**Background**

Plants with many motors pay for reactive power, so cabinet builders fit banks of capacitors that are switched in steps. They need a power factor controller for the cabinet door: a panel unit with a display and keys that measures one voltage and one current and switches the steps' contactors. Electricians wire and fasten it from behind the door.

**Goals**

- Five outputs, each 5 A at 250 V AC.
- Visible display of at least 45 x 30 mm, lit for dark switch rooms.
- Four keys at least 16 mm apart, working at 2 to 5 N.
- Replaceable without undoing single wires.
- Middle price: cost matters, but not ahead of safety.

**Constraints**

- Volume: 20,000 a year.
- Front to IEC 61554, 96 x 96 mm; cut-out 92 x 92 mm, +0.8/0; doors 1 to 4 mm thick.
- Body at most 70 mm deep from its front face; wiring connections may add 15 mm. Mass under 350 g.
- Supply 100 to 440 V AC, 50/60 Hz. Current input 5 A continuous, 50 A for one second.
- Wires up to 2.5 mm². Connecting them with a push of 30 N must not loosen anything.
- At least 8 mm creepage between mains and low-voltage circuits.
- Front IP54, rear IP20; -20 to +60 °C.
- Takes our optical service adapter: two pins, 3 mm in diameter and 4 mm long, 25 mm apart, with a clear window of at least 8 x 4 mm between them.
- Takes our communication modules from behind: body 25 mm wide and 60 mm high, reaching 40 mm into the unit, grooved on both sides at different heights, with a 2 x 5 connector at 2.54 mm pitch. They must fit one way only.
- We mould plastics and populate circuit boards. Final assembly is manual. We have no two-material moulding, and we accept no liquid sealant or hand-soldered wiring in final assembly.

## Design

Depths are measured from the front face. Left and right are as seen from behind.

## What the door and the module leave over

The cut-out gives 92 mm. I make the case body 88.5 mm square, with rails out to 91 mm for the fixings and a short collar of 91.6 mm that centres the unit. The module takes 40 mm of depth from the back, in a 70 mm body.

The load cases are:
- a 30 N push on a wiring plug, which tries to drive the insides out through the front
- a 5 N finger on a key
- 50 A for a second in the current input
- 2.5 W of heat at 60 °C

## Where the power circuits go

| Layout | Result |
|---|---|
| Power board parallel to the front, ahead of the module | 11.6 to the back of the logic board + 1.6 board + 19.1 current transformer + 2 floor + 40 module = 74 mm. Too deep. |
| The same board, tall parts beside the module | Terminals at the back wall are some 40 mm from the board and need hand wiring. |
| One card on edge | Terminal blocks of 60.9 + 30.5 + 12.7 = 104 mm don't fit an 83.4 mm edge. |
| **Two cards on edge, one each side of the module** | 63 mm deep, with terminals straight at the back. |

The supply card carries the mains converter and the voltage input. The relay card carries the outputs and the current input. The converter, the relays and the display's LEDs aren't in the model yet; their room and creepage must be laid out before release. The bay sits 3.9 mm off centre, which gives the relay card about 25 mm for its parts.

The output block has eight poles. One common for all five outputs would carry 25 A on a pole rated 12 A and could overheat, so there are three commons, each for two outputs at most, or 10 A.

Both cards plug into the logic board behind the front. Plug-in terminals let the unit be changed without touching single wires. Two coding ribs at the thirds of the output block keep the voltage plug out. A single rib in the middle would leave 28.9 mm free beside it, and that plug is 28.3 mm wide.

## One stack for keys, glass and light

Separate rubber keys would need four openings sealed. I use one printed polyester film, unbroken over keys and windows, above tactile switches on the logic board. The switch sets the board's depth: 0.8 recess - 0.1 tape - 0.3 emboss + 0.1 gap + 9.5 switch = 10.0 mm.

Each key has its own well, 0.7 mm deep, and 2 mm lands between the wells hold the tape. Full stroke is 0.1 + 0.25 = 0.35 mm, which leaves the tape 0.35 mm off the well's floor.

The glass stands on two seats at 4.0 mm, and these set its foam gasket at 0.7 mm from 1 mm free. Its contact ledge lies at 5.4 mm, so the silicone contact strips have 4.6 mm. From 5.5 mm free that is a 16% squeeze; an error of 0.2 mm moves it between 13 and 20%. A screw stands beside each strip.

LEDs straight behind the glass at 9 mm pitch would take about 24, with only 3.2 mm of depth to blend them. Six at the edge of an acrylic guide do the job. Light inside acrylic spreads to 42° each way, so neighbouring beams meet after 4.5 / tan 42° = 5 mm. The window starts 6.6 mm in.

## Holding doors from 1 to 4 mm

| Fixing | Result |
|---|---|
| Fixed snaps on the case | Set for 4 mm, they leave 3 mm of slack on a 1 mm door. |
| Screw jacks | Work, but add screws and time with a driver inside the cabinet. |
| **Four ratchet clips on the corners** | Pushed on by hand; a tab lifts the pawl. |

The rack has eleven teeth at 0.8 mm pitch, or 8.8 mm. The clip's teeth take 4 mm and the door range 3 mm, so all of them engage at both ends. Riding over a tooth bends the 15 mm pawl by 1.1 mm: 1.5 x 1.6 x 1.1 / 15² = 1.2% strain.

A ratchet can stop almost one tooth short. The panel gasket is therefore a lip that folds from 3.1 to 1.8 mm; with 0.8 mm lost it is still folded by 0.5 mm.

## The path of a plug's push

The card's front edge lands in two forks on the bezel, which pushes the bezel forward. Its four tabs hold it to the case, and the clips hold the case to the door.

- **Tabs:** the voltage plug sits close to one tab, which takes 28 N. At its 1.2 x 11.8 mm section, with a 1.1 mm lever, that gives about 13 MPa. A push on the plug's outer pole makes it 35 N and 16 MPa; PC-ABS yields at some 40 MPa at 60 °C. Snapping in bends a tab 0.6 mm over 9 mm: 1.5 x 1.4 x 0.6 / 9² = 1.6% strain.
- **Clips:** even 30 N on one clip shears 5 x 0.8 x 2.5 = 10 mm² of rack, or 3 MPa.
- **Pulling a plug:** the card meets the case's back wall after 0.2 mm.

## Mains, air and fingers

Terminal pins stand 28 mm from the low-voltage connector on both cards. The current transformer's low-voltage pins stand 12.5 mm from the primary turn's ends, or 10.1 mm between pads 2.4 mm wide. The output pins stand 10.8 mm from those of the current input, which leaves 8.4 mm between pads 2.4 mm wide. The vents are 1.9 mm slots in the floor, sides and roof. A 0.4 mm insulating film stands off the side vents next to the supply card, so air still passes.

## Pieces and processes at 20,000 a year

| Piece | Material | Process | What it asks |
|---|---|---|---|
| Bezel | PC-ABS V0 | injection moulding | draft, cored bosses, slides at the barbs |
| Case | PC-ABS V0 | injection moulding, four slides | vents and rails along the slides |
| Display frame, expansion cover, clips | PC-ABS V0 | injection moulding | snap strain under 3% in the cover and clips |
| Light guide | acrylic | injection moulding | polished tool, gate away from the LEDs |
| Overlay | PET | printing, warm forming, drilling | low embosses |
| Display pane; vent liner | PC; PC V0 | die cutting | rounded corners |
| Tape, reflector, diffuser, label | polyester film | die cutting | flat outlines |
| Display gasket | foam | die cutting | self-adhesive face |
| Panel gasket | EPDM rubber | compression moulding | a lip that strips from the tool |
| Three boards | FR4 | etched, machine-placed, soldered | creepage, clear rings round screws |
| Primary turn | copper | wire bending | radius above the wire's diameter |

The LCD, contact strips, switches, relays, current transformer, connectors, terminals and 2.2 x 8 screws are bought.

## Building it from the front backwards

1. Solder and test the boards.
2. Lay diffuser, guide and reflector in the frame, add the logic board, then put strips and glass in from the front.
3. Stick the foam gasket in the bezel, set the display group on it and drive four screws.
4. Lay in the pane, tape and overlay.
5. Plug in both cards.
6. Stick the liner in the case and slide the case on until the tabs snap.
7. Fit the panel gasket, cover, label and plugs. Pack the clips loose, since they go on behind the door.

## Verdict on the brief

| Target | Verdict |
|---|---|
| Five outputs, 5 A at 250 V | To be tested, each alone and all at full load together; a common carries 2 x 5 = 10 A at most, on a pole rated 12 A |
| Display 45 x 30, lit | Met, 53 x 35; evenness to be tested |
| Keys 16 apart | Met, 19 mm |
| Keys 2 to 5 N | To be tested; estimate 3.5 to 4.2 N |
| Replaceable without undoing wires | Met, three plugs. Pulled under load, the current plug opens the cabinet's current transformer, which can then give a dangerous voltage. The manual, not yet written, must therefore call for shorting terminals in the cabinet, and the rating label, still blank in the model, must say to close them before this plug is pulled |
| Middle price | Not costed; parts, tools and assembly must be priced at 20,000 a year before release |
| 96 x 96 front, 92 cut-out | Met; largest part through the door is 91.6 |
| Doors 1 to 4 | Met at both ends |
| Depth 70, plus 15 | Met, 63 plus 10 for the plugs; the bend of the wires comes on top |
| Under 350 g | Met on an estimate of 285 g; to be weighed |
| Supply 100 to 440 V | To be tested |
| 5 A, and 50 A for 1 s | To be tested; the copper turn warms about 5 K, the tracks decide |
| Wires to 2.5 mm² | To be tested with the chosen terminals |
| 30 N push | Met by calculation at the tabs and clips, 16 and 3 MPa against some 40; forks and solder joints to be tested |
| Creepage 8 mm | Met between connectors, 28 mm, and at the current transformer, 10.1 mm; to be checked on the finished tracks |
| IP54 front, IP20 rear | To be tested |
| -20 to +60 °C | To be tested at full load |
| Optical adapter | Window met, 9 x 5. Film and tape have 3.8 mm holes, as their 0.2 mm of play both ways asks for 3 + 2 x 0.28 = 3.6; holes of 3.2 mm would leave 1.6 - 0.2 = 1.4 mm for a pin of 1.5 mm radius. The pins' fit in the 3.2 mm sockets, which narrow to 3.06, is to be tested |
| Module | Room met for 25 x 60 x 40; bay 26.6 wide at the mouth, 25.9 at the floor, 66 high and 40.5 deep. Its ribs and closed lower end are meant to allow one way only; the places and sizes of the module's grooves, hooks and connector must be asked of the buyer and matched |
| 20,000 a year, shop limits | Met; no two-material parts, liquid sealant or hand wiring in final assembly |

These weak spots stay open:
- The front seal depends on all four clips being pushed home. The manual must say so, and the IP54 test must include clips a tooth short.
- The two adapter holes expose edges of the tape. Its adhesive must be a grade that water doesn't lift.
- The unit breaks no fault current, so the cabinet must provide fuses. Their rating must be settled with the buyer.
- The clips are loose parts that can be lost. The buyer must be asked about spares.

design.py (build123d, millimetres) builds the pieces and their assembly, and ends with product, the parts list, where each made piece names the folder of its shop programs. Its other words: bodies: what moves as one, the first standing still; joins: how the copies of a body hold; joints: a tree, each at 0 in the pose drawn; holds_by: the pair that keeps a setting, or hand, or load; order: each copy with the way it comes from, and how far; show: about six seconds of the product at work; stands: false if it is held, hung or bolted down; mounted: what a wall, door or bench holds; comes_out: pulls right out; beside: lies by the product; in_place: wound, tied or threaded where it sits; yearly: how many are made in a year; spec: the ratings, loads, sizes and flows of such a product; tools: tool points with their payload; unit: two parts of one bought reducer or screw.

FILE: design.py
"""Five-step automatic power factor controller for a 92 x 92 door cut-out."""
from build123d import *

# Sizes are seen from behind: x to the right, y up, z the depth behind the face.
WALL, DRAFT, PLAY, PCB = 2, 0.5, 0.2, 1.6

# Bezel and overlay
FACE, FLANGE, FACE_R = 96, 6, 1.5  # IEC 61554, size 96 x 96
RECESS, RECESS_Z = 92, 0.8
FILM, ADHESIVE = 0.254, 0.1  # 10 mil film
OVERLAY, INSIDE_Z = RECESS - 2 * PLAY, RECESS_Z + WALL
VIEW, VIEW_Y = (53, 35), 16.5
IR, IR_Y = (9, 5), -38.7
WINDOWS = [(VIEW, VIEW_Y), (IR, IR_Y)]
PANE, PANE_LAP, SILL_Z = 1.5, 2, 3.3  # guards the glass behind the overlay
ADAPTER_D, ADAPTER_DEEP, ADAPTER_CLEAR = 3.2, 4, 3.8  # sockets, and the wider holes in the film and tape, which have play
ADAPTER_AT = [(x, IR_Y) for x in (-12.5, 12.5)]
KEY, KEY_PITCH, KEY_Y, EMBOSS, KEY_R = (12, 9), 19, -23.2, 0.3, 0.8
KEYS_AT = [((1.5 - n) * KEY_PITCH, KEY_Y) for n in range(4)]
KEY_WELL, KEY_GAP, RIB = (17, 16, 0.7), 0.1, (1.2, 20, 2)
SWITCH_W, SWITCH_BODY, SWITCH_H, PLUNGER_D, KEY_TRAVEL = 6, 3.5, 9.5, 3.5, 0.25
TAB_X, TAB_Y, TAB, CATCH_Z, BARB = 42.4, (18, -24), (1.4, 12), 15, (0.7, 3, 10)
SCREWS_AT = [(-36.2, VIEW_Y), (36.2, VIEW_Y), (-19, -16), (19, -16)]  # beside the contact strips and the keys
SCREW, BOSS_D, PILOT_D, SCREW_HOLE = (2.2, 8), 4.6, 1.8, 2.7

# Display and logic board
LOGIC, LOGIC_Z = (80, 83), RECESS_Z - ADHESIVE - EMBOSS + KEY_GAP + SWITCH_H
GASKET, GASKET_SET = 1, 0.7  # free, and squeezed to the height of the glass's seats
GLASS, PLATE, LEDGE, SEAT_X = (64, 43), 1.4, 3, 31.2
GLASS_Z = SILL_Z + GASKET_SET
STRIP, STRIP_X = (2, 22, 5.5), 30.6  # free size, squeezed 16%
FRAME_WALL, DECK, DECK_Z, POCKET, POCKET_Y = 1.4, 1, 7, (2.4, 9), 17.1
FRAME = tuple(s + 2 * (PLAY + FRAME_WALL) for s in GLASS)
PEGS_AT, PEG_D = [(-32.7, 15), (32.7, -19)], 1.4
GUIDE, GUIDE_T, GUIDE_GATE_X, SHEET = (56, 48), 1.5, 20, 0.15
GUIDE_DROP = (GUIDE[1] - GLASS[1]) / 2  # the beams of the LEDs merge below the window
GUIDE_Y = VIEW_Y - GUIDE_DROP
LEDS, LED_PITCH, LED_NOTCH = 6, 9, (4, 2.4)
LEDS_AT = [((n - (LEDS - 1) / 2) * LED_PITCH, (LED_NOTCH[1] - GUIDE[1]) / 2) for n in range(LEDS)]
PRISMS, PRISM_DEEP, PRISM_PITCH, PRISM_RATIO = 60, 0.05, 1.3, 0.97  # each pitch is so much of the one before

# Case
CASE, CASE_R, ROOM, DEPTH = 88.5, 1.5, 85.2, 63
OVER_RAILS = 91  # for the 92 x 92 cut-out of IEC 61554
RAIL, THIN_RAIL = (36.7, 39.7), (32.3, 33.4)  # from and to, off the middle of each side
COLLAR, COLLAR_R, COLLAR_Z = 91.6, 0.5, (4.5, 10)  # centres the case in the bezel and in the cut-out
SEAL_BORE, SEAL_FOOT, SEAL_LIP = COLLAR - 0.6, 0.9, (1.1, 0.6)  # panel gasket; its lip's root and tip
SEAL_T, SEAL_SET = 3.1, 1.8  # free and folded
STEP_Z = 55
VENT_W, VENT_PITCH, SIDE_VENTS, SIDE_VENT_Y, SIDE_VENT_Z = 1.9, 5.1, 12, -1, (24, 56.5)
TOP_VENT_X = [22 + n * VENT_PITCH for n in range(2)] + [-14.8 - n * VENT_PITCH for n in range(4)]
TOP_VENT_Z = (30, 60.5)
FLOOR_VENT_X = [n * VENT_PITCH for n in (-5.5, -4.5, -1.5, -0.5, 0.5, 1.5, 2.5, 3.5, 5.5)]
BAY_X, BAY_W, BAY_RIB, LIP = 3.9, 26.6, 2, (19.5, 1.5)
BAY_Y, BAY_Z, HATCH = -22, 22.5, (8, 17)  # lower end, floor and its opening
PORT_AT = (BAY_X, 3)  # expansion socket
MODULE_RIB, MODULE_RIB_Y = (1.4, 2, 34), (-4, 14)  # one on each wall of the bay, so a module fits one way
HOOK_SLOT, HOOK_SLOT_Y = (8, 3), (-17, 35)  # a module's hooks latch behind the floor
COVER_H, COVER_WALL, COVER_GRIP, DETENT = 7, 1.2, (10, 1.4, 16), (0.5, 0.65)
LINER, LINER_RIB, LINER_RIB_Y = (42, 74, 0.4), (0.8, 2.4), 35  # insulation between the supply card and the vents
LINER_X = 41.3  # top of its ribs at the back wall
LABEL, LABEL_AT = (20, 34, 0.1), (30.5, -16)

# The bay parts the power board into two cards; on a card x is the depth and z the side of the parts.
CARD_Z, CARD_H, CARD_PLAY = (14, DEPTH - WALL - PLAY), 83.4, 0.15
CARD_FREE, FORK = 40, (5.4, 2.3, 4)  # guides and the bezel's forks grip beyond this height
GROOVE_RIB, ROOF_RIB = (2.4, 42, 5), (1.6, 16, 3.4)  # guides below and above: thickness, length and mouth
SUPPLY_CARD = Plane((22.2, 0, 0), x_dir=(0, 0, 1), z_dir=(1, 0, 0))
RELAY_CARD = Plane((-15.4, 0, 0), x_dir=(0, 0, 1), z_dir=(-1, 0, 0))
CARDS_X = [card.offset(PCB / 2).origin.X for card in (SUPPLY_CARD, RELAY_CARD)]
FORKS_AT = [(x, s * (CARD_FREE + FORK[1] / 2)) for x in CARDS_X for s in (-1, 1)]
PITCH, PINS, PIN, PIN_BACK, PIN_OUT = 2.54, 10, 0.64, 1.5, 6  # 0.1 inch pin connectors
SOCKET_H, SOCKET_Y = 8.5, 10
SOCKET_TOP = LOGIC_Z + PCB + SOCKET_H
HEADER_Z = SOCKET_TOP + 2 * PLAY  # a card lands in its forks before its header meets the socket
PIN_ROW = HEADER_Z + PITCH + PIN_BACK
SOCKETS_AT = [(card.offset(PCB + PITCH / 2).origin.X, SOCKET_Y) for card in (SUPPLY_CARD, RELAY_CARD)]
VOLTAGE, CURRENT, OUTPUT = (4, 7.62), (2, 5.08), (8, 7.62)  # pluggable terminals: poles and pitch; five outputs have three commons
VOLTAGE_Y, CURRENT_Y, OUTPUT_Y = -23, -32, 8  # on their cards
HEADER_H, HEADER_DEEP, MOUTH, HEADER_END, NOSE = 8.6, 12, 10, 3.8, 8
CODING = 1.2  # two ribs that keep the voltage plug out of the output header
TERMINAL_ROW = DEPTH - MOUTH
CT, CT_AT, CT_AXIS, CT_HOLE, CT_PINS = (18.2, 10.2), (32, -26.5), 10, 5, 11.8  # current transformer
TURN_D, TURN_SPAN, TURN_R, TURN_TAIL = 1.4, 22, 2.5, 3  # its primary turn, 1.5 mm2

# Door clips
DOOR, DOORS = 2, (1, 4)  # door thickness as set, and its range
CLIP_WALL, CLIP_BAND, CLIP_FOOT, CLIP_LEAD, HOOK, FIN, FIN_AT = 1.6, 5, 1.5, 0.8, (2.6, 1.05), 4.2, -7
PAWL, PAWL_SLOT, PAWL_TAB = (6, 1.6, 15), 1.2, 7  # width, thickness, and length to its teeth
TOOTH, TOOTH_H, CLIP_TEETH, RACK_TEETH, PRELOAD = 0.8, 0.7, 5, 11, 0.4
CORNER = OVER_RAILS / 2 * 2 ** 0.5  # along the diagonal; a clip's origin
APEX = (CASE / 2 - CASE_R) * 2 ** 0.5 + CASE_R - CORNER  # the case's rounded edge, from there
CLIP_FRONT, CLIP_BACK = CLIP_BAND + CLIP_FOOT, PAWL[2] + CLIP_TEETH * TOOTH
CLIP_Z = FLANGE + SEAL_SET + DOOR + CLIP_FRONT
RACK_Z = CLIP_Z + PAWL[2] - 2 * TOOTH

BASE = (Align.CENTER, Align.CENTER, Align.MIN)


def deep(z):
    return Plane.XY.offset(z)


def facing_front(z):
    """A plane at depth z that extrudes toward the face; its y points down."""
    return Plane((0, 0, z), x_dir=(1, 0, 0), z_dir=(0, 0, -1))


def grown(size, by):
    return size[0] + 2 * by, size[1] + 2 * by


def row(count, pitch):
    return [(n - (count - 1) / 2) * pitch for n in range(count)]


def block(xs, ys, zs, mode=Mode.ADD):
    """Adds a box between two values on each axis."""
    low, high = zip(*map(sorted, (xs, ys, zs)))
    add(Pos(low) * Solid.make_box(*(Vector(high) - Vector(low))), mode=mode)


def ratchet(tip, start, count, back):
    """A strip from x = back down to saw teeth whose square faces look to the rear."""
    steps = [start + n * TOOTH for n in range(count + 1)]
    teeth = [(x, z) for z in steps for x in (tip, tip + TOOTH_H)]
    return Polygon((back, start), (back, steps[-1]), *teeth[:0:-1], align=None)


def header_width(poles, pitch):
    return (poles - 1) * pitch + 2 * HEADER_END


def make_bezel():
    with BuildPart() as bezel:
        with BuildSketch(facing_front(FLANGE)):
            RectangleRounded(FACE, FACE, FACE_R)
        extrude(amount=FLANGE, taper=1)
        fillet(bezel.faces().sort_by(Axis.Z)[0].edges(), 0.6)
        with BuildSketch(facing_front(FLANGE)):
            RectangleRounded(COLLAR + 2 * PLAY, COLLAR + 2 * PLAY, COLLAR_R + PLAY)
        extrude(amount=FLANGE - INSIDE_Z, taper=1, mode=Mode.SUBTRACT)
        fillet(bezel.faces().filter_by(Axis.Z).sort_by(Axis.Z)[1].edges(), 0.5)
        with BuildSketch():
            RectangleRounded(RECESS, RECESS, 0.5)
        extrude(amount=RECESS_Z, mode=Mode.SUBTRACT)
        with BuildSketch(deep(INSIDE_Z)), Locations((0, VIEW_Y)):  # sill between the pane and the display's gasket
            Rectangle(*grown(GLASS, -PLAY))
        extrude(amount=SILL_Z - INSIDE_Z)
        with BuildSketch(deep(RECESS_Z)), Locations((0, VIEW_Y)):
            RectangleRounded(*grown(VIEW, PANE_LAP + PLAY), 0.5)
        extrude(amount=PANE, mode=Mode.SUBTRACT)
        for size, y in WINDOWS:
            with BuildSketch(), Locations((0, y)):
                RectangleRounded(*grown(size, PLAY), 0.5)
            extrude(amount=SILL_Z, mode=Mode.SUBTRACT)
        with BuildSketch(deep(RECESS_Z)), Locations(*KEYS_AT):  # wells that the keys flex into; the lands between them carry the adhesive
            RectangleRounded(*KEY_WELL[:2], 2)
        extrude(amount=KEY_WELL[2], mode=Mode.SUBTRACT)
        with Locations(*KEYS_AT):
            Cylinder(PLUNGER_D / 2 + 0.4, INSIDE_Z, align=BASE, mode=Mode.SUBTRACT)
        with BuildSketch(deep(INSIDE_Z)), Locations(*ADAPTER_AT):  # blind sockets for the optical adapter
            Circle(ADAPTER_D / 2 + 1.2)
        extrude(amount=ADAPTER_DEEP - WALL + 1.2, taper=1)
        with BuildSketch(deep(RECESS_Z)), Locations(*ADAPTER_AT):
            Circle(ADAPTER_D / 2)
        extrude(amount=ADAPTER_DEEP, taper=1, mode=Mode.SUBTRACT)
        with BuildSketch(deep(INSIDE_Z)), Locations(*SCREWS_AT):  # bosses of the logic board
            Circle(BOSS_D / 2 + 0.1)
        extrude(amount=LOGIC_Z - INSIDE_Z, taper=1)
        with BuildSketch(facing_front(LOGIC_Z)), Locations(*[(x, -y) for x, y in SCREWS_AT]):
            Circle(PILOT_D / 2)
        extrude(amount=SCREW[1] - PCB + 0.8, taper=DRAFT, mode=Mode.SUBTRACT)
        with BuildSketch(deep(SILL_Z)), Locations((0, VIEW_Y)), GridLocations(2 * SEAT_X, 0, 2, 1):  # seats of the glass
            Rectangle(RIB[0], VIEW[1])
        extrude(amount=GASKET_SET)
        with BuildSketch(deep(INSIDE_Z)), Locations((0, VIEW_Y)):  # ribs above and below the display frame
            with GridLocations(0, FRAME[1] + 2 * PLAY + RIB[0], 1, 2):
                Rectangle(RIB[1], RIB[0])
        extrude(amount=RIB[2])
        with BuildSketch(deep(INSIDE_Z)), Locations(*FORKS_AT):  # forks that stand the cards up and take the push of the plugs
            Rectangle(*FORK[:2])
        extrude(amount=CARD_Z[0] + FORK[2] - INSIDE_Z, taper=DRAFT)
        with BuildSketch(Plane.XZ), Locations(*[(x, CARD_Z[0]) for x in CARDS_X]):
            slot = [(PCB / 2 + 0.1, 0), (PCB / 2 + CARD_PLAY, FORK[2] - 1), (PCB / 2 + 0.7, FORK[2])]
            Polygon(*slot, *[(-x, z) for x, z in slot[::-1]], align=None)
        extrude(amount=FACE / 2, both=True, mode=Mode.SUBTRACT)
        with BuildSketch(deep(INSIDE_Z)):  # tabs that latch in the case
            with Locations(*[(s * (TAB_X - TAB[0] / 2), y) for s in (-1, 1) for y in TAB_Y]):
                Rectangle(*TAB)
        extrude(amount=CATCH_Z + BARB[1] - INSIDE_Z, taper=DRAFT)
        with BuildSketch(deep(INSIDE_Z)), Locations(*[(s * TAB_X, y) for s in (-1, 1) for y in TAB_Y]):  # their feet
            Rectangle(2 * BARB[0], BARB[2])
        extrude(amount=FLANGE - INSIDE_Z, taper=DRAFT)
        for y in TAB_Y:  # and barbs
            with BuildSketch(Plane.XZ.offset(-y)):
                with Locations((TAB_X, CATCH_Z)):
                    Polygon((-0.3, 0), (BARB[0], 0), (BARB[0], 0.5), (-0.3, BARB[1]), align=None)
                mirror(about=Plane.YZ)
            extrude(amount=BARB[2] / 2, both=True)
    return bezel.part


def make_overlay():
    """One film, face up, holed only for the optical adapter; its windows are gaps in the print on its back."""
    with BuildPart() as overlay:
        with BuildSketch():
            Rectangle(OVERLAY, OVERLAY)
            with Locations(*ADAPTER_AT):
                Circle(ADAPTER_CLEAR / 2, mode=Mode.SUBTRACT)
        extrude(amount=FILM)
        for z, mode in ((FILM, Mode.ADD), (0, Mode.SUBTRACT)):  # embossed keys
            with BuildSketch(deep(z)), Locations(*KEYS_AT):
                RectangleRounded(*KEY, KEY_R)
            extrude(amount=EMBOSS, taper=45, mode=mode)
    return overlay.part


def make_overlay_adhesive():
    """Double-sided tape, open behind the windows and the keys."""
    with BuildPart() as tape:
        with BuildSketch():
            RectangleRounded(OVERLAY, OVERLAY, 0.5)
            for size, y in WINDOWS:
                with Locations((0, y)):
                    RectangleRounded(*size, 0.5, mode=Mode.SUBTRACT)
            with Locations(*KEYS_AT):
                RectangleRounded(*grown(KEY, 0.5), 0.5, mode=Mode.SUBTRACT)
            with Locations(*ADAPTER_AT):
                Circle(ADAPTER_CLEAR / 2, mode=Mode.SUBTRACT)
        extrude(amount=ADHESIVE)
    return tape.part


def cut_sheet(size, thickness, window=None):
    with BuildPart() as sheet:
        with BuildSketch():
            RectangleRounded(*size, 1)
            if window:
                RectangleRounded(*window, 0.5, mode=Mode.SUBTRACT)
        extrude(amount=thickness)
    return sheet.part


def make_display_pane():
    return cut_sheet(grown(VIEW, PANE_LAP), PANE)


def make_vent_liner():
    return cut_sheet(LINER[:2], LINER[2])


def make_display_gasket():
    return cut_sheet(grown(VIEW, 3.7), GASKET, grown(VIEW, 0.5))


def make_panel_gasket():
    """A lip ring, stretched over the case's collar. The door folds the lip outward onto the foot, by more than a click of the clips."""
    width, (root, tip) = (FACE - COLLAR) / 2, SEAL_LIP
    with BuildSketch() as bore:
        RectangleRounded(SEAL_BORE, SEAL_BORE, COLLAR_R)
    with BuildPart() as gasket:
        with BuildSketch(Plane.XZ), Locations((SEAL_BORE / 2, 0)):
            Polygon((0, 0), (width, 0), (width, SEAL_FOOT), (root, SEAL_FOOT), (width, SEAL_T - tip), (width - tip, SEAL_T),
                    (0, SEAL_FOOT), align=None)
        sweep(path=bore.wire())
    return gasket.part


def make_rating_label():
    return cut_sheet(LABEL[:2], LABEL[2])


def backlight_layer(thickness):
    with BuildPart() as layer:
        with BuildSketch():
            RectangleRounded(*GUIDE, 1)
            with Locations(*LEDS_AT):
                Rectangle(*LED_NOTCH, mode=Mode.SUBTRACT)
        extrude(amount=thickness)
    return layer.part


def make_backlight_film():
    """Reflector and diffuser."""
    return backlight_layer(SHEET)


def make_light_guide():
    """Prism grooves in its back turn the light forward; they close up as it fades."""
    heights = [GUIDE_DROP - VIEW[1] / 2 + PRISM_PITCH * (1 - PRISM_RATIO ** n) / (1 - PRISM_RATIO) for n in range(PRISMS)]
    plate = backlight_layer(GUIDE_T)
    with BuildPart() as guide:
        add(plate)
        with BuildSketch(Plane.YZ), Locations(*[(y, GUIDE_T) for y in heights]):
            RegularPolygon(PRISM_DEEP, 4)
        extrude(amount=VIEW[0] / 2 + 0.5, both=True, mode=Mode.SUBTRACT)
    return guide.part


def make_display_frame():
    """The glass lies just clear in front of the deck at z = 0, the backlight behind it."""
    height, rim = LOGIC_Z - DECK_Z, DECK_Z - INSIDE_Z - PLAY
    with BuildPart() as frame:
        with BuildSketch(), Locations((0, -GUIDE_DROP)):
            RectangleRounded(FRAME[0], FRAME[1] + 2 * GUIDE_DROP, 1)
        extrude(amount=height, taper=1)
        with BuildSketch(facing_front(0)):
            RectangleRounded(*FRAME, 1)
        extrude(amount=rim, taper=1)
        with BuildSketch(deep(-rim)):
            Rectangle(*grown(GLASS, PLAY + 0.1))
        extrude(amount=rim, taper=1, mode=Mode.SUBTRACT)
        with BuildSketch(deep(DECK)), Locations((0, -GUIDE_DROP)):
            RectangleRounded(*grown(GUIDE, PLAY), 0.5)
        extrude(amount=height, mode=Mode.SUBTRACT)
        with BuildSketch(facing_front(height)):
            Rectangle(*grown(VIEW, 0.5))
            with GridLocations(2 * STRIP_X, 0, 2, 1):  # slots of the contact strips
                Rectangle(*grown(STRIP, PLAY))
        extrude(amount=height, taper=1, mode=Mode.SUBTRACT)
        with BuildSketch(deep(DECK)):
            with GridLocations(2 * STRIP_X, 2 * POCKET_Y, 2, 2):  # cored beside the slots
                Rectangle(*POCKET)
            with Locations((GUIDE_GATE_X, GLASS[1] / 2)):  # room for the light guide's gate
                Rectangle(6, 4)
        extrude(amount=height, mode=Mode.SUBTRACT)
        with BuildSketch(deep(height)), Locations(*PEGS_AT):
            Circle(PEG_D / 2 - 0.1)
        extrude(amount=PCB)
    return frame.part


def make_lcd_glass():
    with BuildPart() as glass:
        Box(*GLASS, PLATE, align=BASE)
        Box(GLASS[0] - 2 * LEDGE, GLASS[1], 2 * PLATE, align=BASE)
    return glass.part


def make_contact_strip():
    with BuildPart() as strip:
        Box(*STRIP, align=BASE)
    return strip.part


def make_logic_board():
    with BuildPart() as board:
        with BuildSketch():
            RectangleRounded(*LOGIC, 1)
            with Locations(*FORKS_AT):
                RectangleRounded(*grown(FORK, 0.7), 1, mode=Mode.SUBTRACT)
            with Locations(*SCREWS_AT):
                Circle(SCREW_HOLE / 2, mode=Mode.SUBTRACT)
            with Locations((0, VIEW_Y)), Locations(*PEGS_AT):
                Circle(PEG_D / 2 + 0.1, mode=Mode.SUBTRACT)
        extrude(amount=PCB)
    return board.part


def card(header_y, terminals, holes=()):
    with BuildPart() as board:
        with BuildSketch() as outline:
            with Locations((sum(CARD_Z) / 2, 0)):
                Rectangle(CARD_Z[1] - CARD_Z[0], CARD_H)
            with Locations((0, header_y)):  # clears the logic board's socket
                Rectangle(2 * HEADER_Z, (PINS + 1) * PITCH, mode=Mode.SUBTRACT)
            fillet(outline.vertices().filter_by_position(Axis.X, SOCKET_TOP, DEPTH), 1)
            with Locations((PIN_ROW, header_y)), GridLocations(0, PITCH, 1, PINS):
                Circle(0.5, mode=Mode.SUBTRACT)
            for (poles, pitch), y in terminals:
                with Locations((TERMINAL_ROW, y)), GridLocations(0, pitch, 1, poles):
                    Circle(0.7, mode=Mode.SUBTRACT)
            for place, d in holes:
                with Locations(place):
                    Circle(d / 2, mode=Mode.SUBTRACT)
        extrude(amount=PCB)
    return board.part


def make_supply_board():
    return card(-SOCKET_Y, [(VOLTAGE, VOLTAGE_Y)])


def make_relay_board():
    x, y = CT_AT
    holes = [((x + dx, y), 1.2) for dx in row(2, CT_PINS)] + [((x, y + dy), TURN_D + 0.3) for dy in row(2, TURN_SPAN)]
    return card(SOCKET_Y, [(CURRENT, CURRENT_Y), (OUTPUT, OUTPUT_Y)], holes)


def make_current_transformer():
    with BuildPart() as transformer:
        with BuildSketch(Plane.XZ):
            Rectangle(CT[0], CT_AXIS, align=(Align.CENTER, Align.MIN))
            with Locations((0, CT_AXIS)):
                Circle(CT[0] / 2)
                Circle(CT_HOLE / 2, mode=Mode.SUBTRACT)
        extrude(amount=CT[1] / 2, both=True)
        with GridLocations(CT_PINS, 0, 2, 1):
            Cylinder(0.45, TURN_TAIL, align=(Align.CENTER, Align.CENTER, Align.MAX))
    return transformer.part


def make_primary_turn():
    """A staple through the current transformer; its second leg is bent once it is threaded."""
    half = TURN_SPAN / 2
    with BuildPart() as turn:
        with BuildLine(Plane.YZ):
            FilletPolyline((-half, -TURN_TAIL), (-half, CT_AXIS), (half, CT_AXIS), (half, -TURN_TAIL), radius=TURN_R)
        with BuildSketch(deep(-TURN_TAIL)), Locations((0, -half)):
            Circle(TURN_D / 2)
        sweep()
    return turn.part


def case_recesses(wall=0):
    """The expansion bay and the four corner steps, grown by a wall."""
    with BuildPart() as recesses:
        with BuildSketch(facing_front(DEPTH)), Locations((BAY_X, wall - BAY_Y)):
            RectangleRounded(BAY_W + 2 * wall, FACE / 2 - BAY_Y + 3 * wall, 1 + wall, align=(Align.CENTER, Align.MAX))
        extrude(amount=DEPTH - BAY_Z + wall, taper=DRAFT)
        fillet(recesses.faces().sort_by(Axis.Z)[0].edges(), 0.5 + wall)
        with BuildSketch(facing_front(DEPTH)), GridLocations(FACE, FACE, 2, 2):
            RectangleRounded(*grown((FACE - 2 * RAIL[1],) * 2, wall), 0.5 + wall)
        extrude(amount=DEPTH - STEP_Z + wall, taper=1)
    return recesses.part


def case_room():
    recesses = case_recesses(WALL)
    with BuildPart() as room:
        with BuildSketch(deep(INSIDE_Z)):
            RectangleRounded(ROOM, ROOM, 1.2)
        extrude(amount=DEPTH - WALL - INSIDE_Z, taper=DRAFT)
        fillet(room.faces().sort_by(Axis.Z)[-1].edges(), 0.6)
        add(recesses, mode=Mode.SUBTRACT)
        with Locations(*[(0, y, INSIDE_Z) for y in TAB_Y]):  # clears the feet of the bezel's tabs
            Box(2 * (TAB_X + BARB[0] + PLAY), TAB[1], FLANGE + PLAY - INSIDE_Z, align=BASE)
        for plane, kind, y in ((SUPPLY_CARD, VOLTAGE, VOLTAGE_Y), (RELAY_CARD, CURRENT, CURRENT_Y), (RELAY_CARD, OUTPUT, OUTPUT_Y)):
            middle = plane.from_local_coords((0, y, PCB + HEADER_H / 2))
            for gap, length, taper in ((2 * PLAY, WALL, DRAFT), (1.1, WALL / 2, 40)):  # terminal openings and their lead-ins
                with BuildSketch(deep(DEPTH - WALL)), Locations(middle):
                    Rectangle(*grown((HEADER_H, header_width(*kind)), gap))
                extrude(amount=length, taper=taper)
    return room.part


def make_case():
    recesses, room = case_recesses(), case_room()
    side, top, back = CASE / 2, OVER_RAILS / 2, DEPTH - WALL
    through = (side - WALL - 0.5, top)
    with BuildPart() as notches:
        with BuildSketch(Plane.XZ):
            ratchet(APEX - TOOTH_H, RACK_Z, RACK_TEETH, 0)
        extrude(amount=PAWL[0] / 2, both=True)
    with BuildPart() as case:
        with BuildSketch(deep(INSIDE_Z)):
            RectangleRounded(CASE, CASE, CASE_R)
        extrude(amount=DEPTH - INSIDE_Z)
        with BuildSketch(deep(COLLAR_Z[0])):
            RectangleRounded(COLLAR, COLLAR, COLLAR_R)
        extrude(amount=COLLAR_Z[1] - COLLAR_Z[0])
        chamfer(case.faces().filter_by(Axis.Z).sort_by(Axis.Z)[-2].outer_wire().edges(), 0.4)
        with PolarLocations(0, 4):  # clip rails
            for s in (-1, 1):
                for rail in (RAIL, THIN_RAIL):
                    block((side, top), (s * rail[0], s * rail[1]), (FLANGE, DEPTH))
        with PolarLocations(CORNER, 4, 45):  # a rack in each edge
            add(notches.part, mode=Mode.SUBTRACT)
        block((BAY_X - BAY_W / 2 - BAY_RIB, BAY_X), (side, top), (BAY_Z + WALL, DEPTH))  # rib beside the bay
        block((LIP[0], THIN_RAIL[0]), (side, top), (DEPTH - LIP[1], DEPTH))  # lip behind the top vents
        add([recesses, room], mode=Mode.SUBTRACT)
        with Locations((0, SIDE_VENT_Y)), GridLocations(0, VENT_PITCH, 1, SIDE_VENTS), PolarLocations(0, 2):
            block(through, (-VENT_W / 2, VENT_W / 2), SIDE_VENT_Z, Mode.SUBTRACT)
        with Locations(*[Pos(x, 0) for x in TOP_VENT_X], *[Pos(x, 0) * Rot(Z=180) for x in FLOOR_VENT_X]):
            block((-VENT_W / 2, VENT_W / 2), through, TOP_VENT_Z, Mode.SUBTRACT)
        with Locations(*[(0, y) for y in TAB_Y]), PolarLocations(0, 2):  # windows of the bezel's tabs
            block(through, (-TAB[1] / 2, TAB[1] / 2), (CATCH_Z - PLAY, CATCH_Z + BARB[1] + 0.5), Mode.SUBTRACT)
        with BuildSketch(deep(BAY_Z)):
            with Locations(PORT_AT):
                Rectangle(*HATCH)
            with Locations(*[(BAY_X, y) for y in HOOK_SLOT_Y]):
                Rectangle(*HOOK_SLOT)
        extrude(amount=-WALL, mode=Mode.SUBTRACT)
        with BuildSketch(deep(BAY_Z - 0.5)), Locations(*[(BAY_X + x, y) for x, y in zip(row(2, BAY_W), MODULE_RIB_Y)]):
            RectangleRounded(2 * MODULE_RIB[0] + 1, MODULE_RIB[1], 0.5)
        extrude(amount=MODULE_RIB[2], taper=DRAFT)
        with BuildSketch(facing_front(back)), Locations((LINER_X + LINER_RIB[0], 0)), GridLocations(0, 2 * LINER_RIB_Y, 1, 2):
            Rectangle(2 * LINER_RIB[0], LINER_RIB[1])  # ribs that hold the liner off the vents
        extrude(amount=LINER[0], taper=DRAFT)
        gap, height = PCB / 2 + CARD_PLAY, side - 1 - CARD_FREE
        for x, way in zip(CARDS_X, (1, -1)):  # card guides: a groove along the floor, a rib and a ledge under the roof
            with BuildSketch(facing_front(back)), Locations((x, CARD_FREE + height / 2)), GridLocations(2 * gap + GROOVE_RIB[0], 0, 2, 1):
                Rectangle(GROOVE_RIB[0], height)
            extrude(amount=GROOVE_RIB[1], taper=DRAFT)
            with BuildSketch(facing_front(back)):
                with Locations((x + way * (gap + ROOF_RIB[0] / 2), -CARD_FREE - height / 2)):
                    Rectangle(ROOF_RIB[0], height)
                root, edge = BAY_X + way * (BAY_W + WALL) / 2, x - way * gap
                with Locations(((root + edge) / 2, 0.5 - CARD_FREE)):
                    Rectangle(abs(edge - root), ROOF_RIB[0])
            extrude(amount=ROOF_RIB[1], taper=DRAFT)
            for (_, length, mouth), s in ((GROOVE_RIB, 1), (ROOF_RIB, -1)):  # their lead-ins
                with BuildSketch(Plane.XZ), Locations((x, back - length)):
                    Polygon((-mouth / 2, 0), (mouth / 2, 0), (0, 1.5 * mouth), align=None)
                extrude(amount=s * (CARD_H / 2 + 0.5), mode=Mode.SUBTRACT)
    return case.part


def make_expansion_cover():
    """Stands on the bay's floor at z = 0; a pull on its grip draws the ramped detents of its two legs out of the hatch."""
    width, length = grown(HATCH, 2)
    leg = HATCH[1] / 2 - 0.1
    with BuildPart() as cover:
        with BuildSketch(facing_front(COVER_H)):
            Rectangle(width, length)
        extrude(amount=COVER_WALL)
        with BuildSketch(facing_front(COVER_H - COVER_WALL)), GridLocations(width - COVER_WALL, 0, 2, 1):
            Rectangle(COVER_WALL, length)
        extrude(amount=COVER_H - COVER_WALL, taper=DRAFT)
        with BuildSketch(facing_front(COVER_H - COVER_WALL)), GridLocations(0, 2 * leg - COVER_WALL, 1, 2):
            Rectangle(HATCH[0] - 2 * PLAY, COVER_WALL)
        extrude(amount=COVER_H - COVER_WALL + 2 * WALL, taper=DRAFT)
        with BuildSketch(Plane.YZ):
            with Locations((leg, -WALL)):
                Polygon((-0.3, 0.5), (-0.3, -WALL), (DETENT[0], -DETENT[1] - PLAY), (DETENT[0], -DETENT[1]), align=None)
            mirror(about=Plane.YZ)
        extrude(amount=HATCH[0] / 2 - 1, both=True)
        with BuildSketch(deep(COVER_H)):
            RectangleRounded(*COVER_GRIP[:2], 0.5)
        extrude(amount=COVER_GRIP[2], taper=DRAFT)
    return cover.part


def make_door_clip():
    """Straddles an edge of the case, with y out along the diagonal. Its arms hook behind two rails, and their fins bear on the door
    in line with the one pawl, which the load presses deeper into the rack. Lifted by its tab, the pawl lets go and draws the clip off."""
    hook, wall, back = RAIL[0] - OVER_RAILS / 2, (CASE - OVER_RAILS) / 2, PLAY + CLIP_WALL
    end, under, (width, thick, length) = hook - HOOK[0], APEX + 0.5, PAWL
    on_side, rail = Plane.XY.rotated((0, 0, 45)), RAIL[1] - RAIL[0]
    with BuildPart() as clip:
        with BuildSketch() as section:
            with Locations(on_side.location):
                Polygon((0, back), (end, back), (end, -HOOK[1]), (hook, -HOOK[1]), (hook, PLAY), (0, PLAY), align=None)
                with Locations((FIN_AT, (FIN + PLAY) / 2)):
                    Rectangle(WALL, FIN - PLAY)
            with Locations((0, under + WALL / 2)):  # band between the arms
                Rectangle(width - 1.4, WALL)
            split(bisect_by=Plane.XZ.offset(-under - WALL))
        extrude(amount=CLIP_BAND, taper=DRAFT)
        mirror(about=Plane.XY, mode=Mode.REPLACE)
        extrude(section.sketch, amount=CLIP_BACK, taper=DRAFT)
        Box(width + 2 * PAWL_SLOT, FACE, CLIP_BACK, align=BASE, mode=Mode.SUBTRACT)
        for place in ((hook + rail / 2, -rail / 2), (hook - rail / 2, wall - rail / 2)):  # lead-ins for the rail and the wall
            with BuildSketch(on_side.offset(-CLIP_BAND)), Locations(place):
                Rectangle(*grown((rail, rail), CLIP_LEAD))
            extrude(amount=2 * CLIP_LEAD, taper=30, mode=Mode.SUBTRACT)
        with BuildSketch(on_side.offset(-CLIP_BAND)), Locations((FIN_AT, FIN - 0.1)):  # foot, over the case's collar
            Rectangle(WALL - PLAY, FIN - CLIP_LEAD - PLAY, align=(Align.CENTER, Align.MAX))
        extrude(amount=-CLIP_FOOT, taper=DRAFT)
        split(bisect_by=Plane.YZ, keep=Keep.BOTTOM)
        mirror(about=Plane.YZ)
        with BuildSketch(Plane.YZ):  # pawl with its tab, nose and teeth
            with Locations((under, CLIP_BACK)):
                Polygon((0, -CLIP_BACK), (thick, -CLIP_BACK), (thick, 0), (PAWL_TAB, PAWL_TAB - thick), (PAWL_TAB - 1.1, PAWL_TAB - 0.5),
                        (0, 0.6), align=None)
            Polygon((under, length - 2), (under, length), (APEX - PRELOAD, length), align=None)
            ratchet(APEX - TOOTH_H - PRELOAD, length, CLIP_TEETH, under)
        extrude(amount=width / 2, both=True)
    return clip.part


def make_board_screw():
    d, length = SCREW
    with BuildPart() as screw:
        Cylinder(2.1, 1.8, align=BASE)
        fillet(screw.edges().sort_by(Axis.Z)[-1], 0.9)
        Cylinder(d / 2, length, align=(Align.CENTER, Align.CENTER, Align.MAX))
        with Locations((0, 0, 1.8)), PolarLocations(0, 2, angular_range=180):
            Box(d, d / 4, 1.8, mode=Mode.SUBTRACT)
    return screw.part


def make_key_switch():
    with BuildPart() as body:
        Box(SWITCH_W, SWITCH_W, SWITCH_BODY, align=BASE)
        with GridLocations(0, 4.5, 1, 2):
            Box(9, 0.7, 0.3, align=BASE)
        with Locations((0, 0, SWITCH_BODY)):
            Cylinder(PLUNGER_D / 2 + 0.1, 2 * (1 + KEY_TRAVEL), mode=Mode.SUBTRACT)
    return body.part


def make_key_plunger():
    with BuildPart() as plunger:
        with Locations((0, 0, SWITCH_BODY - 1)):
            Cylinder(PLUNGER_D / 2, SWITCH_H - SWITCH_BODY + 1, align=BASE)
        chamfer(plunger.faces().sort_by(Axis.Z)[-1].edges(), 0.15)
    return plunger.part


def make_socket(rows=1):
    with BuildPart() as socket:
        Box(rows * PITCH, PINS / rows * PITCH, SOCKET_H, align=BASE)
        with Locations((0, 0, SOCKET_H)), GridLocations(PITCH, PITCH, rows, PINS // rows):
            Box(PIN, PIN, 2 * PIN_OUT + 1, mode=Mode.SUBTRACT)
    return socket.part


def make_pin_header():
    with BuildPart() as header:
        with Locations((-PIN_BACK - PITCH / 2, 0)):
            Box(PITCH, PINS * PITCH, PITCH, align=BASE)
        with Locations((0, 0, PITCH / 2)), GridLocations(0, PITCH, 1, PINS):
            section = (-PIN / 2, PIN / 2)
            block((-PIN_BACK - PITCH - PIN_OUT, 0), section, section)
            block(section, section, (-PITCH / 2 - 3, PIN / 2))
    return header.part


def make_terminal_header(poles, pitch, coded=False):
    half = header_width(poles, pitch) / 2
    with BuildPart() as header:
        block((MOUTH - HEADER_DEEP, MOUTH), (-half, half), (0, HEADER_H))
        block((MOUTH - NOSE, MOUTH), (1 - half, half - 1), (1, HEADER_H - 1), Mode.SUBTRACT)
        block((MOUTH - 4.5, MOUTH - 2), (-2, 2), (1, HEADER_H), Mode.SUBTRACT)  # latch window
        if coded:
            for y in row(2, header_width(poles, pitch) / 3):
                block((MOUTH - NOSE, MOUTH), (y - CODING / 2, y + CODING / 2), (1, 1 + CODING))
        with GridLocations(0, pitch, 1, poles):
            with Locations((0, 0, -3.2)):
                Cylinder(0.6, 3.2, align=BASE)
            with Locations((MOUTH / 2, 0, HEADER_H / 2)):
                Box(NOSE, 1, 1)
    return header.part


def make_terminal_plug(poles, pitch, coded=False):
    half, top = header_width(poles, pitch) / 2 - 1.1, HEADER_H - 1.1
    with BuildPart() as plug:
        with BuildSketch(Plane.XZ), Locations((MOUTH, 0)):
            Polygon((0, 0), (10, 0), (10, 11), (8, 15), (0.5, 15), (0.5, top), (0, top), align=None)
        extrude(amount=poles * pitch / 2 + 0.3, both=True)
        block((MOUTH - NOSE + PLAY, MOUTH), (-half, half), (1.1, top))
        if coded:
            for y in row(2, header_width(poles, pitch) / 3):
                block((MOUTH - NOSE, MOUTH), (y - CODING / 2 - PLAY, y + CODING / 2 + PLAY), (1, 1 + CODING + PLAY), Mode.SUBTRACT)
        with BuildSketch(Plane.XZ), Locations((MOUTH - 2, top)):  # latch
            Polygon((-2, 0), (0, 0), (0, 0.45), align=None)
        extrude(amount=1.5, both=True)
        with GridLocations(0, pitch, 1, poles):
            with Locations((MOUTH / 2, 0, HEADER_H / 2)):  # contacts
                Box(NOSE + 1, 1, 1, mode=Mode.SUBTRACT)
            with Locations((MOUTH + 10, 0, 5)):  # wire entries
                Box(14, 3, 4, mode=Mode.SUBTRACT)
            with Locations((MOUTH + 4.5, 0, 15)):  # sunk clamp screws
                Cylinder(1.9, 6, mode=Mode.SUBTRACT)
                Box(3.4, 0.6, 7.6, mode=Mode.SUBTRACT)
    return plug.part


UNIT = Plane((0, 0, OVER_RAILS / 2 + PAWL[0]), x_dir=(-1, 0, 0), z_dir=(0, 1, 0)).location
TO_FRONT = Rot(Y=180)


def at(x, y, z):
    return UNIT * Pos(x, y, z)


voltage_at = UNIT * SUPPLY_CARD.location * Pos(TERMINAL_ROW, VOLTAGE_Y, PCB)
current_at = UNIT * RELAY_CARD.location * Pos(TERMINAL_ROW, CURRENT_Y, PCB)
output_at = UNIT * RELAY_CARD.location * Pos(TERMINAL_ROW, OUTPUT_Y, PCB)
transformer_at = UNIT * RELAY_CARD.location * Pos(*CT_AT, PCB)
headers_at = [UNIT * plane.location * Pos(PIN_ROW, y, PCB) for plane, y in ((SUPPLY_CARD, -SOCKET_Y), (RELAY_CARD, SOCKET_Y))]
switches_at = [at(x, y, LOGIC_Z) * TO_FRONT for x, y in KEYS_AT]
liner_at = at(LINER_X, 0, DEPTH - WALL) * Rot(Y=-90 - DRAFT) * Pos(-LINER[0] / 2 - 0.1, 0)
fitted_clip = UNIT * Rot(Z=135) * Pos(0, CORNER, CLIP_Z)

if __name__ == "__main__":
    clip, board_screw = make_door_clip(), make_board_screw()
    film, strip, switch, plunger = make_backlight_film(), make_contact_strip(), make_key_switch(), make_key_plunger()
    socket, header = make_socket(), make_pin_header()
    clips_at = [fitted_clip] + [Pos(x + 22, DEPTH + 44, CLIP_FRONT) for x in row(3, 22)]
    assembly = Compound(children=[
        UNIT * make_bezel(),  # Bezel-1
        UNIT * make_case(),  # Case-1
        at(0, 0, RECESS_Z - ADHESIVE) * TO_FRONT * make_overlay(),  # Overlay-1
        at(0, 0, RECESS_Z) * TO_FRONT * make_overlay_adhesive(),  # Overlay adhesive-1
        at(0, VIEW_Y, RECESS_Z) * make_display_pane(),  # Display pane-1
        at(0, VIEW_Y, SILL_Z) * make_display_gasket(),  # Display gasket-1
        at(0, VIEW_Y, GLASS_Z) * make_lcd_glass(),  # LCD glass-1
        at(0, VIEW_Y, DECK_Z) * make_display_frame(),  # Display frame-1
        *[at(x, VIEW_Y, (GLASS_Z + PLATE + LOGIC_Z - STRIP[2]) / 2) * strip for x in (-STRIP_X, STRIP_X)],  # Contact strip
        at(0, GUIDE_Y, LOGIC_Z - GUIDE_T - 2 * SHEET) * film,  # Diffuser-1
        at(0, GUIDE_Y, LOGIC_Z - GUIDE_T - SHEET) * make_light_guide(),  # Light guide-1
        at(0, GUIDE_Y, LOGIC_Z - SHEET) * film,  # Reflector-1
        at(0, 0, LOGIC_Z) * make_logic_board(),  # Logic board-1
        *[place * switch for place in switches_at],  # Key switch
        *[place * plunger for place in switches_at],  # Key plunger
        *[at(x, y, LOGIC_Z + PCB) * board_screw for x, y in SCREWS_AT],  # Board screw
        *[at(x, y, LOGIC_Z + PCB) * socket for x, y in SOCKETS_AT],  # Card socket
        at(*PORT_AT, LOGIC_Z + PCB) * make_socket(rows=2),  # Expansion socket-1
        UNIT * SUPPLY_CARD.location * make_supply_board(),  # Supply board-1
        UNIT * RELAY_CARD.location * make_relay_board(),  # Relay board-1
        transformer_at * make_current_transformer(),  # Current transformer-1
        transformer_at * make_primary_turn(),  # Primary turn-1
        *[place * header for place in headers_at],  # Pin header
        voltage_at * make_terminal_header(*VOLTAGE),  # Voltage header-1
        current_at * make_terminal_header(*CURRENT),  # Current header-1
        output_at * make_terminal_header(*OUTPUT, coded=True),  # Output header-1
        voltage_at * make_terminal_plug(*VOLTAGE),  # Voltage plug-1
        current_at * make_terminal_plug(*CURRENT),  # Current plug-1
        output_at * make_terminal_plug(*OUTPUT, coded=True),  # Output plug-1
        liner_at * make_vent_liner(),  # Vent liner-1
        at(*PORT_AT, BAY_Z) * make_expansion_cover(),  # Expansion cover-1
        at(0, 0, FLANGE) * make_panel_gasket(),  # Panel gasket-1
        at(*LABEL_AT, DEPTH) * make_rating_label(),  # Rating label-1
        *[place * clip for place in clips_at],  # Door clip
    ])


def made(folder, material, finish, **more):
    return {"folder": folder, "material": material, "finish": finish, **more}


def bought(name, material, finish, grams):
    return {"bought": name, "material": material, "finish": finish, "grams": grams}


def copies(name, count):
    return [f"{name}-{n + 1}" for n in range(count)]


def put(names, way, travel=30):
    return {"put": names, "from": way, "travel": travel}


FRONT, BACK, LEFT, RIGHT = [0, -1, 0], [0, 1, 0], [-1, 0, 0], [1, 0, 0]
GREY, KEY_NAMES = "#dcdde2 plastic", ["mode", "down", "up", "auto"]
LCD = "transflective segment LCD glass 64 x 43, 8 x 20 segments, 3 V"
TACT = "tactile switch 6 x 6 x 9.5, surface mount, 1.6 N"
RELAY_HEADERS = ["Pin header-2", "Current header-1", "Output header-1"]
TERMINALS = {"Voltage": VOLTAGE, "Current": CURRENT, "Output": OUTPUT}

product = {
    "name": "Power factor controller, 96 x 96 panel unit",
    "yearly": 20000,
    "pieces": {
        "Bezel": made("bezel", "PC-ABS V0", GREY),
        "Case": made("case", "PC-ABS V0", GREY),
        "Overlay": made("overlay", "PET", "clear", flexible=True),
        "Overlay adhesive": made("overlay_adhesive", "polyester film", "#cfd1ce plastic"),
        "Display pane": made("display_pane", "PC", "clear"),
        "Display gasket": made("display_gasket", "foam", "black rubber"),  # soft closed-cell chloroprene
        "Panel gasket": made("panel_gasket", "rubber EPDM", "light grey rubber"),
        "Vent liner": made("vent_liner", "PC V0", "black plastic"),
        "Display frame": made("display_frame", "PC-ABS V0", "white plastic"),
        "Light guide": made("light_guide", "acrylic", "clear"),
        "Diffuser": made("backlight_film", "polyester film", "#eef2f4 plastic"),
        "Reflector": made("backlight_film", "polyester film", "white plastic"),
        "Logic board": made("logic_board", "FR4", "black"),
        "Supply board": made("supply_board", "FR4", "green"),
        "Relay board": made("relay_board", "FR4", "green"),
        "Expansion cover": made("expansion_cover", "PC-ABS V0", GREY),
        "Door clip": made("door_clip", "PC-ABS V0", GREY, flexible=True),
        "Primary turn": made("primary_turn", "copper", "copper"),
        "Rating label": made("rating_label", "polyester film", "white plastic"),
        "LCD glass": bought(LCD, "glass", "#88cde8 paint", 18),
        "Contact strip": bought("elastomeric LCD connector 22 x 2 x 5.5", "silicone", "pink rubber", 0.3),
        "Current transformer": bought("board current transformer 1000:1, 10 A, hole 5 mm, 4.5 kV", "PBT-GF30", "black plastic", 6),
        "Key switch": bought(TACT, "PA6", "black plastic", 0.25),
        "Key plunger": bought(TACT, "acetal (POM)", GREY, 0.08),
        "Card socket": bought("pin header, female 1x10, 2.54 mm pitch, 8.5 mm high, surface mount", "PBT-GF30", "black plastic", 0.5),
        "Expansion socket": bought("pin header, female 2x5, 2.54 mm pitch, 8.5 mm high, surface mount", "PBT-GF30", "black plastic", 0.5),
        "Pin header": bought("pin header 1x10, 2.54 mm pitch, angled", "brass in PA6", "black plastic", 0.7),
        **{f"{name} {half}": bought(f"pluggable terminal block {half}, {poles} poles at {pitch} mm, 12 A" + ", coded" * (name == "Output"),
                                    "PA6 V0", "green plastic", grams * poles)
           for name, (poles, pitch) in TERMINALS.items() for half, grams in (("header", 0.5), ("plug", 1.9))},
        "Board screw": {"bought": "TAPPING 2.2x8"},
    },
    "bodies": {"unit": [], "clip": ["Door clip-1"], **{f"{key} plunger": [f"Key plunger-{n}"] for n, key in enumerate(KEY_NAMES, 1)}},
    "joins": [
        # Each glue is a self-adhesive face of a tape, film or foam
        *[["Overlay adhesive-1", name, "glue"] for name in ("Overlay-1", "Bezel-1", "Display pane-1")],
        ["Display gasket-1", "Bezel-1", "glue"], ["Vent liner-1", "Case-1", "glue"], ["Rating label-1", "Case-1", "glue"],
        *[[name, "Logic board-1", "solder"] for name in copies("Key switch", 4) + copies("Card socket", 2) + ["Expansion socket-1"]],
        *[[name, "Supply board-1", "solder"] for name in ("Pin header-1", "Voltage header-1")],
        *[[name, "Relay board-1", "solder"] for name in RELAY_HEADERS + ["Current transformer-1", "Primary turn-1"]],
        *[[f"{name} plug-1", f"{name} header-1", "snap"] for name in TERMINALS],  # a detent that a firm pull frees
        ["Case-1", "Bezel-1", "snap"], ["Expansion cover-1", "Case-1", "snap"], ["Panel gasket-1", "Case-1", "press"],
    ],
    "joints": [
        *[{"name": f"{key} key", "type": "slide", "on": "unit", "moves": f"{key} plunger", "at": at(x, y, LOGIC_Z - SWITCH_H).position,
           "axis": BACK, "range": [0, KEY_TRAVEL]} for key, (x, y) in zip(KEY_NAMES, KEYS_AT)],
        {"name": "clamp", "type": "slide", "on": "unit", "moves": "clip", "at": fitted_clip.position, "axis": FRONT,
         "range": [CLIP_Z - CLIP_FRONT - DEPTH, DOOR - DOORS[0]], "holds_by": ["Door clip-1", "Case-1"],
         "comes_out": True},  # clicks forward until it meets the door, and goes back only with its pawl lifted
    ],
    "order": [
        {"group": "logic", "steps": [{"put": ["Logic board-1"]}, *[put([f"Key switch-{n}", f"Key plunger-{n}"], FRONT) for n in (1, 2, 3, 4)],
                                     put(copies("Card socket", 2) + ["Expansion socket-1"], BACK)]},
        {"group": "supply", "steps": [{"put": ["Supply board-1"]}, put(["Pin header-1", "Voltage header-1"], LEFT)]},
        {"group": "transformer", "steps": [{"put": ["Current transformer-1"]}, {"put": ["Primary turn-1"], "in_place": "threaded"}]},
        {"group": "relays", "steps": [{"put": ["Relay board-1"]}, put(RELAY_HEADERS, RIGHT), put(["@transformer"], RIGHT)]},
        {"group": "display", "steps": [{"put": ["Display frame-1"]},
                                       *[put([name], BACK) for name in ("Diffuser-1", "Light guide-1", "Reflector-1", "@logic")],
                                       put(copies("Contact strip", 2), FRONT), put(["LCD glass-1"], FRONT)]},
        {"group": "case", "steps": [{"put": ["Case-1"]}, {"put": ["Vent liner-1"], "path": [[2, 0, 0], [0, -70, 0]]}]},
        {"put": ["Bezel-1"]},
        *[put(names, BACK) for names in (["Display gasket-1"], ["@display"], copies("Board screw", 4))],
        *[put([name], FRONT) for name in ("Display pane-1", "Overlay adhesive-1", "Overlay-1")],
        *[put(names, BACK, 80) for names in (["@supply"], ["@relays"], ["@case"], ["Panel gasket-1"], ["Expansion cover-1"],
                                             ["Rating label-1"], [f"{name} plug-1" for name in TERMINALS])],
        put(["Door clip-1"], BACK, 80), put(copies("Door clip", 4)[1:], [0, 0, 1]),
    ],
    "show": [{"move": {"clamp": DOOR - DOORS[0]}, "seconds": 1}, {"light": True, "seconds": 1},
             *[{"move": {f"{key} key": to}, "seconds": 0.5} for key in KEY_NAMES for to in (KEY_TRAVEL, 0)]],
    "stands": False,
    "mounted": ["Bezel-1"],  # the door is gripped between the bezel's gasket and all four clips
    "beside": copies("Door clip", 4)[1:],
    "spec": {"mates": [["Bezel-1", "meter 96"]],
             "swap": {"pull": FRONT, "grip": "Bezel-1", "release": "clamp", "live": False, "tools": True},
             # 100 to 440 V supply, 5 A input, contacts 5 A at 250 V; the cabinet's fuses clear the 1 kA
             "volts": 440, "amps": 5, "hz": 50, "ka": 1, "bil_kv": 6, "watts": 3.5, "watts_lost": 2.5, "cooling": "AN",
             "grams": 285, "celsius": [-20, 60], "ambient": 60,
             "ip": 54},  # the front, once the clips draw its gasket onto the door; the vented case is IP20
}
